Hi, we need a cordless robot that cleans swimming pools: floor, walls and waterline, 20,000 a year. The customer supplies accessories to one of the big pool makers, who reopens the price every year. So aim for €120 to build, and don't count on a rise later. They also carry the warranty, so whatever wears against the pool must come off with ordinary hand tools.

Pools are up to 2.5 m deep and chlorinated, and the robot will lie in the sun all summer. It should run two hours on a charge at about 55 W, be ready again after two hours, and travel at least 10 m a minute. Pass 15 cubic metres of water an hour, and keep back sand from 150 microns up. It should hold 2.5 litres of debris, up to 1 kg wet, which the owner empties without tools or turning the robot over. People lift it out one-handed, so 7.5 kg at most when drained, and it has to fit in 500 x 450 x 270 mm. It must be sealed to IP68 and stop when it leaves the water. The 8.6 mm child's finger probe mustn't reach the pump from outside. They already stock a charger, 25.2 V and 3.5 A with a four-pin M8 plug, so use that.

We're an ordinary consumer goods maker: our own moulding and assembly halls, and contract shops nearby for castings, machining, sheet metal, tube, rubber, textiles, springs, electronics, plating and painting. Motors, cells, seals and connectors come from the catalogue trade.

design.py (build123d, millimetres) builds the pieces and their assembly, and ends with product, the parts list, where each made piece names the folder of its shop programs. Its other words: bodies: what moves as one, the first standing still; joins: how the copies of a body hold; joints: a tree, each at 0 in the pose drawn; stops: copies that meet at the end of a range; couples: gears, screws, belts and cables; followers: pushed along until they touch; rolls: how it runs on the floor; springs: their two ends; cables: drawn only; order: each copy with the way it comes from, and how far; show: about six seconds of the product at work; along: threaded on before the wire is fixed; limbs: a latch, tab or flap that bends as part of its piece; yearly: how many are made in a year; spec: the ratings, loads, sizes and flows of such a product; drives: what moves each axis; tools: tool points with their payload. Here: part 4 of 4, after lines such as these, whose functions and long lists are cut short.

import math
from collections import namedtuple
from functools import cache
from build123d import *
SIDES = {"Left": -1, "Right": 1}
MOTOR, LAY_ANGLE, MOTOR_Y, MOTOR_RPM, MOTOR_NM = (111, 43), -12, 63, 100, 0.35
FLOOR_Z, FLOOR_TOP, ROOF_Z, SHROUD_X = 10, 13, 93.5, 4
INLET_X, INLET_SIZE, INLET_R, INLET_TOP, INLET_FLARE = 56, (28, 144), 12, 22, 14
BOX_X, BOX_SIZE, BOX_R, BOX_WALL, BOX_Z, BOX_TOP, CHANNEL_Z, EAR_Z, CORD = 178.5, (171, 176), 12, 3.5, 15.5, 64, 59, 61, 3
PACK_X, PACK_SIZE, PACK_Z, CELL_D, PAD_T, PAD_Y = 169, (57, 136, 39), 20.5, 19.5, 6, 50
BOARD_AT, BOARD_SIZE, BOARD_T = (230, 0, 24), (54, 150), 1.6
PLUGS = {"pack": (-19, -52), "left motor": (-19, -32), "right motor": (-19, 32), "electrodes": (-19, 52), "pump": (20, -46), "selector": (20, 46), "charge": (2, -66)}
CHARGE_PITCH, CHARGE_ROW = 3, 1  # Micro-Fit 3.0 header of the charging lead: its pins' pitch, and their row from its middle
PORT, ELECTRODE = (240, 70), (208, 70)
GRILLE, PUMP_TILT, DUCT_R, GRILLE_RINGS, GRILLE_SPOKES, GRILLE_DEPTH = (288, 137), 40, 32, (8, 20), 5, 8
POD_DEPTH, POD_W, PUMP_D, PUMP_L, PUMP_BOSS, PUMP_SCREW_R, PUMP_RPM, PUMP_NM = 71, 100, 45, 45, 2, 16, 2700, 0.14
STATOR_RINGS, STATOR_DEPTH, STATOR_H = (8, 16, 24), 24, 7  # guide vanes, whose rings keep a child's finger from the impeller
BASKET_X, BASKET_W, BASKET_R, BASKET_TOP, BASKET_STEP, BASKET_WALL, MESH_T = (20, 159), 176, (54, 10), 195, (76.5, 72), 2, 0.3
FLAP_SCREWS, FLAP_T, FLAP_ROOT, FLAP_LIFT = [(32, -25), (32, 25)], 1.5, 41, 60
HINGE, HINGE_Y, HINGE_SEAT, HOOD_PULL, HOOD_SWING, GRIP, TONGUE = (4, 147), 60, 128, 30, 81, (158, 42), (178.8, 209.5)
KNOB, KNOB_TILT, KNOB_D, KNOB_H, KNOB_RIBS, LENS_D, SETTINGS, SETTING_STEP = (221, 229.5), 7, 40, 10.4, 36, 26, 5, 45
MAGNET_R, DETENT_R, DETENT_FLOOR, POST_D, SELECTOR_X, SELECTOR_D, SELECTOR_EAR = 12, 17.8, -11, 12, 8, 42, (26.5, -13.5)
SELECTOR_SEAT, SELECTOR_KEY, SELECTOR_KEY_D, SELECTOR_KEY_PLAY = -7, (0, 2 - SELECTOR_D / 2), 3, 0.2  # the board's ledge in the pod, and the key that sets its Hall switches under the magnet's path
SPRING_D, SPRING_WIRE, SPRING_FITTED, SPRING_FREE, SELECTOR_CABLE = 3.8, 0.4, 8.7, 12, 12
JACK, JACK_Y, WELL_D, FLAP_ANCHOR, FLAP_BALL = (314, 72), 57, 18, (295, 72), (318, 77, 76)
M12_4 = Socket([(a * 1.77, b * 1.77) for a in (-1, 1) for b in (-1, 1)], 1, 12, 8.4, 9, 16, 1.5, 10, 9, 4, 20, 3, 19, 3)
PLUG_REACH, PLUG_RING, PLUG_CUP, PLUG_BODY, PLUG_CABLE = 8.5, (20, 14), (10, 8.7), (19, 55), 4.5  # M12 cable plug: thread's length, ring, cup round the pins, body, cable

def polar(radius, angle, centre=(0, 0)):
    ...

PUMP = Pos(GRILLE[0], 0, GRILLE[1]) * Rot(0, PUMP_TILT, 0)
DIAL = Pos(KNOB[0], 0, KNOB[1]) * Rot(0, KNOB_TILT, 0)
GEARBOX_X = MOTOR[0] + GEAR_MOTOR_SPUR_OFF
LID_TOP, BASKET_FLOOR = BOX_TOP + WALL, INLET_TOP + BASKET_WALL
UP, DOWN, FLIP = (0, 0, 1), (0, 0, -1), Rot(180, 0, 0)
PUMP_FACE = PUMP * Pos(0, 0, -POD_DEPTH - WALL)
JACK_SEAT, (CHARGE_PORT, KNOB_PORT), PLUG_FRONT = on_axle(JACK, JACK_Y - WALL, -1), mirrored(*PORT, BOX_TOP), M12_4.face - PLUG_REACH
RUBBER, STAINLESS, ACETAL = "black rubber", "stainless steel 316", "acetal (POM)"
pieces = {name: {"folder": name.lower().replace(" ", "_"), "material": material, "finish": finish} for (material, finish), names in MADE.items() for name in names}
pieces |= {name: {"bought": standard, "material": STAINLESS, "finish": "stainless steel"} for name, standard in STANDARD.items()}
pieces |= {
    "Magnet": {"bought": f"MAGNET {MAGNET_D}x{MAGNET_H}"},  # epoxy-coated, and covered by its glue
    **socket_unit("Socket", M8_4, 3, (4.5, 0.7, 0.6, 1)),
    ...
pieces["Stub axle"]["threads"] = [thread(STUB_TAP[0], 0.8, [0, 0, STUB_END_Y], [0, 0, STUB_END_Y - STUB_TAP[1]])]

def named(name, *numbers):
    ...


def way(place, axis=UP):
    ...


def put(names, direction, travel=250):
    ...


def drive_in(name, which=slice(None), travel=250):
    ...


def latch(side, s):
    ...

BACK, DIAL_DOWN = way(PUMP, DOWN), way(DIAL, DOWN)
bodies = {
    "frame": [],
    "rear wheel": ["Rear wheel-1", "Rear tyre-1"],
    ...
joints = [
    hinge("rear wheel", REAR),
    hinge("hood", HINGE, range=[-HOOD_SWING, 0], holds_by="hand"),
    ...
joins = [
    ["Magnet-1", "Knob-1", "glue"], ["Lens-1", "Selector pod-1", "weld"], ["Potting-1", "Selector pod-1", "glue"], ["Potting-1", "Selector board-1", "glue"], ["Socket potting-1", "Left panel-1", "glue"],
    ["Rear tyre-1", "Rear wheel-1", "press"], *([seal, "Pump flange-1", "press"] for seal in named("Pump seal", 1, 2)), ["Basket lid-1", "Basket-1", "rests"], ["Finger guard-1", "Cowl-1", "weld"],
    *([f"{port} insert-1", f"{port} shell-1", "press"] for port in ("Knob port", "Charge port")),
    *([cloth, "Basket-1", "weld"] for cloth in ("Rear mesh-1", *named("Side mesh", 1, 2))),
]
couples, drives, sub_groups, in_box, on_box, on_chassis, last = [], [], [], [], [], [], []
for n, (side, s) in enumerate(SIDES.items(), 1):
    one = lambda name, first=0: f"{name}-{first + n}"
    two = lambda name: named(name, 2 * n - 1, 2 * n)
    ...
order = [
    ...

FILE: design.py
    {"put": ["@cowl"], "path": [way(PUMP, (0, 0, 21)), [0, 0, 200]]}, drive_in("duct"), drive_in("cowl"), put(named("Float", 1, 2), UP), put("@basket", UP),
    # the two plugs hang on the top's cables, and are screwed in while it is held above the chassis
    put("@knob plug", UP), put("@charge plug", UP), put("@top", UP), drive_in("shell"), drive_in("deck"), drive_in("handle"), *last,
]


def cable(d, finish, *points):
    return {"d": d, "finish": finish, "through": [["frame", list(place), list(heading)] for place, heading in points]}


def plug(name, aside=0.0, along=0.0):
    return BOARD_AT[0] + PLUGS[name][0] + along, PLUGS[name][1] + aside, BOARD_AT[2] + 9


def motor_lead(side, s, pole):
    """From a gear motor's upper or lower terminal, over the pack, to its plug."""
    start = [((GEARBOX_X, s * 4, MOTOR[1] + 11 * pole), (1, 0, 0.4)), *[((135, s * 4, 50), (0.2, 0, 1))] * (pole < 0)]
    over = [((x, s * (y + 1.25 * pole), 61.5), (1, s * lean, 0)) for x, y, lean in ((144, 18, 0.5), (192, 30, 0))]
    return cable(1.7, POLES[pole], *start, *over, (plug(f"{side.lower()} motor", s * 1.25 * pole), DOWN))


def service_loop(centre, radius, start, turn, z0, z1):
    """Slack in a lead of the lid, so that the lid can stand open beside the box. It lies flat, and sinks as it turns from the angle start."""
    count, hand = abs(turn) // 90, math.copysign(90, turn)
    slope = (z1 - z0) / (radius * math.radians(abs(turn)))
    return [((*polar(radius, start + k * hand, centre), z0 + (z1 - z0) * k / count), (*polar(1, start + (k + 1) * hand), slope)) for k in range(count + 1)]


def from_port(s, aside=0.0):
    return (PORT[0] + aside, s * PORT[1], BOX_TOP - M12_4.tail - M12_4.cup), DOWN


def to_plug(s):
    """Slack beside the cowl, so that the top can be lifted by 150 and the plug reached; then down into that side's plug."""
    x, y, top = *PORT, BOX_TOP + PLUG_FRONT + PLUG_BODY[1]
    loop = ((x - 8, s * (y + 20), 80), (-1, 0, 0)), ((x - 36, s * (y + 18), 110), UP), ((x - 18, s * (y + 9), 145), (1, -0.5 * s, 0))
    return *loop, ((x, s * y, top + 2), DOWN), ((x, s * y, top - 12), DOWN)


POLES = {1: "red rubber", -1: RUBBER}

# Supply: the pack gives 18 to 25.2 V through its protection board and plug J1, behind a 7 A fuse; at 18 V it gives 3.1 A running and 5.6 A at most.
# A regulator makes 3.3 V, 40 mA, for the controller, the inertial sensor and the selector.
# The charger feeds 25.2 V, 3.5 A through two pins a pole of the socket and of the left port, J6, a fuse and an ideal diode; a bleed resistor keeps the socket dead.
# J6 is the only Micro-Fit 3.0 plug, 5 A on 0.5 mm2, so that its lead and the pack's, a JST VH, can't change places.
# Gear motors: an H-bridge each that holds them to 12 V and limits them to 1.2 A, J2 and J3, 0.5 mm2.
# Pump, 2.8 A running: a three-phase driver of 8 A, J4, 0.75 mm2, sensorless, held to 2,700 rpm.
# The controller reads each H-bridge's shunt: a wheel that stays at the limit for 2 s is stalled and is backed off, and after three tries all motors stop.
# Knob: four Hall switches and the lamp, J5, through the right port. Water electrodes: J7. When the knob is off, the electrodes dry or a charger on, the controller stops all three motors.
# Outside the box, the 8 cores to the knob and the 4 from the socket are each drawn as one cable; the boards' parts and plugs are on their layouts only
cables = [
    *(cable(2.4, finish, ((PACK_X + 27, -41 - 2 * pole, 49), (1, 0, 0)), (plug("pack", -2 * pole), DOWN)) for pole, finish in POLES.items()),
    *(motor_lead(side, s, pole) for side, s in SIDES.items() for pole in POLES),
    *(
        cable(2, f"{colour} rubber", ((PUMP_FACE * Pos(2.5 * k, -PUMP_D / 2, 8 - PUMP_L)).position, (0, -1, 0)), *service_loop((232, -42), 14 - 2.2 * k, 180, 450, 56, 48), (plug("pump", 4 * k), DOWN))
        for k, colour in enumerate(("yellow", "green", "blue"), -1)
    ),
    cable(1.4, "blue rubber", ((ELECTRODE[0], 11 - ELECTRODE[1], BOX_TOP - 1), (0, 1, -1)), ((203, -28, 50), (0, 1, -0.4)), ((200, 0, 38), (0, 1, 0)), *service_loop((222, 40), 15, 180, -270, 47, 44), (plug("electrodes", 1), DOWN)),
    cable(1.4, "blue rubber", ((ELECTRODE[0], ELECTRODE[1] - 11, BOX_TOP - 1), (0, -1, -1)), *service_loop((222, 40), 13, 180, 630, 59, 50), (plug("electrodes", -1), DOWN)),
    *(cable(1.4, finish, from_port(-1, 1.8 * pole), *service_loop((224, -60), 12 + 1.1 * pole, 225, -540, 44, 40), (plug("charge", -CHARGE_PITCH / 2 * pole, CHARGE_ROW), DOWN)) for pole, finish in POLES.items()),
    # of the selector's 8 cores in the box, the two that carry its supply are drawn
    *(cable(1.2, finish, from_port(1, 1.2 * pole), *service_loop((232, 58), 16 - 0.8 * pole, 180, 450, 43, 39), (plug("selector", pole), DOWN)) for pole, finish in POLES.items()),
    cable(PLUG_CABLE, RUBBER, ((DIAL * Pos(SELECTOR_X + SELECTOR_CABLE, 0, SELECTOR_SEAT - BOARD_T)).position, DIAL_DOWN), ((233, 12, 178), (0, 0.6, -1)), ((241, 45, 150), (0.6, 1, -0.6)), ((260, 84, 110), (0, 0.3, -1)), *to_plug(1)),
    cable(PLUG_CABLE, RUBBER, ((JACK[0], 13 - JACK_Y, JACK[1]), (0, 1, 0)), ((JACK[0], -40, JACK[1]), (0, 1, 0)), ((313, -26.5, 87), UP), ((311, -42, 102), (-0.1, -1, 0)), ((296, -60, 102), (-1, -0.5, 0)), *to_plug(-1)),
]

product = {
    "name": "Cordless pool cleaning robot",
    "yearly": 20000,
    "pieces": pieces,
    "bodies": bodies,
    "joins": joins,
    "joints": joints,
    "couples": couples,
    "stops": [{"joint": "knob", "at": end, "between": ["Knob-1", "Rear cap-1"]} for end in (0, (SETTINGS - 1) * SETTING_STEP)] + [{"joint": "hood", "at": -HOOD_SWING, "between": ["Hood-1", "Body shell-1"]}, {"joint": "basket", "at": 0, "between": ["Basket-1", "Chassis-1"]}, {"joint": "bail", "at": 0, "between": ["Bail-1", "Basket lid-1"]}],
    "followers": [{"joint": "detent", "between": ["Detent ball-1", "Knob-1"], "toward": 1}, *({"joint": f"{side.lower()} latch", "between": ["Rear cap-1", "Hood-1"], "toward": 1} for side in SIDES)],
    "springs": [{"copy": "Detent spring-1", "from": ["frame", list((DIAL * Pos(-DETENT_R, 0, DETENT_FLOOR)).position)], "to": ["detent", list((DIAL * Pos(-DETENT_R, 0, DETENT_FLOOR + SPRING_FITTED)).position)]}],
    "limbs": [
        *(latch(side, s) for side, s in SIDES.items()),
        {"name": "inlet flap", "of": "Inlet flap-1", "box": [[FLAP_ROOT, -80, INLET_TOP], [80, 80, BASKET_FLOOR + 3]], "at": [FLAP_ROOT, 0, BASKET_FLOOR + FLAP_T / 2], "axis": [0, -1, 0], "range": [0, FLAP_LIFT]},
    ],
    "drives": [*drives, {"joint": "impeller", "by": ["Pump motor-1", "Pump rotor-1"], "rated": PUMP_NM, "peak": 0.2, "speed": 6 * PUMP_RPM}],
    "tools": [{"on": "Basket-1", "at": [90, 0, 110], "payload_kg": 1}],
    "rolls": {"along": [-1, 0, 0], "wheels": [["left wheel", "Tyre-1"], ["right wheel", "Tyre-2"], ["rear wheel", "Rear tyre-1"]]},
    "cables": cables,
    "order": order,
    "show": [
        {"move": {"knob": 90}, "seconds": 0.7},
        {"move": {"roll": 300, "impeller": 2160}, "seconds": 2, "steady": True},
        {"move": {"roll": 0, "impeller": 3600}, "seconds": 1.5, "steady": True},
        {"move": {"knob": 0}, "seconds": 0.4},
        {"move": {"hood": -HOOD_SWING}, "seconds": 1},
        {"move": {"bail": 90}, "seconds": 0.5},
        {"move": {"basket": 150}, "seconds": 1},
    ],
    "spec": {
        "size": [440, 400, 238], "grams": 6500, "volts": 25.2, "watts": 55, "ip": 68, "run_hours": 2,
        "flows": [  # up to the basket's mesh, and on from the finger guard behind it to the guide vanes
            {"of": "water", "in": [INLET_X, 0, FLOOR_TOP], "out": [BASKET_X[1] - 20, 20, 150], "open": {"inlet flap": FLAP_LIFT}, "bore": 15},
            {"of": "water", "in": [BASKET_X[1] + 10, 20, 150], "out": list((PUMP * Pos(0, DUCT_R / 2, -STATOR_DEPTH - 7)).position), "bore": 10},
        ],
    },
}
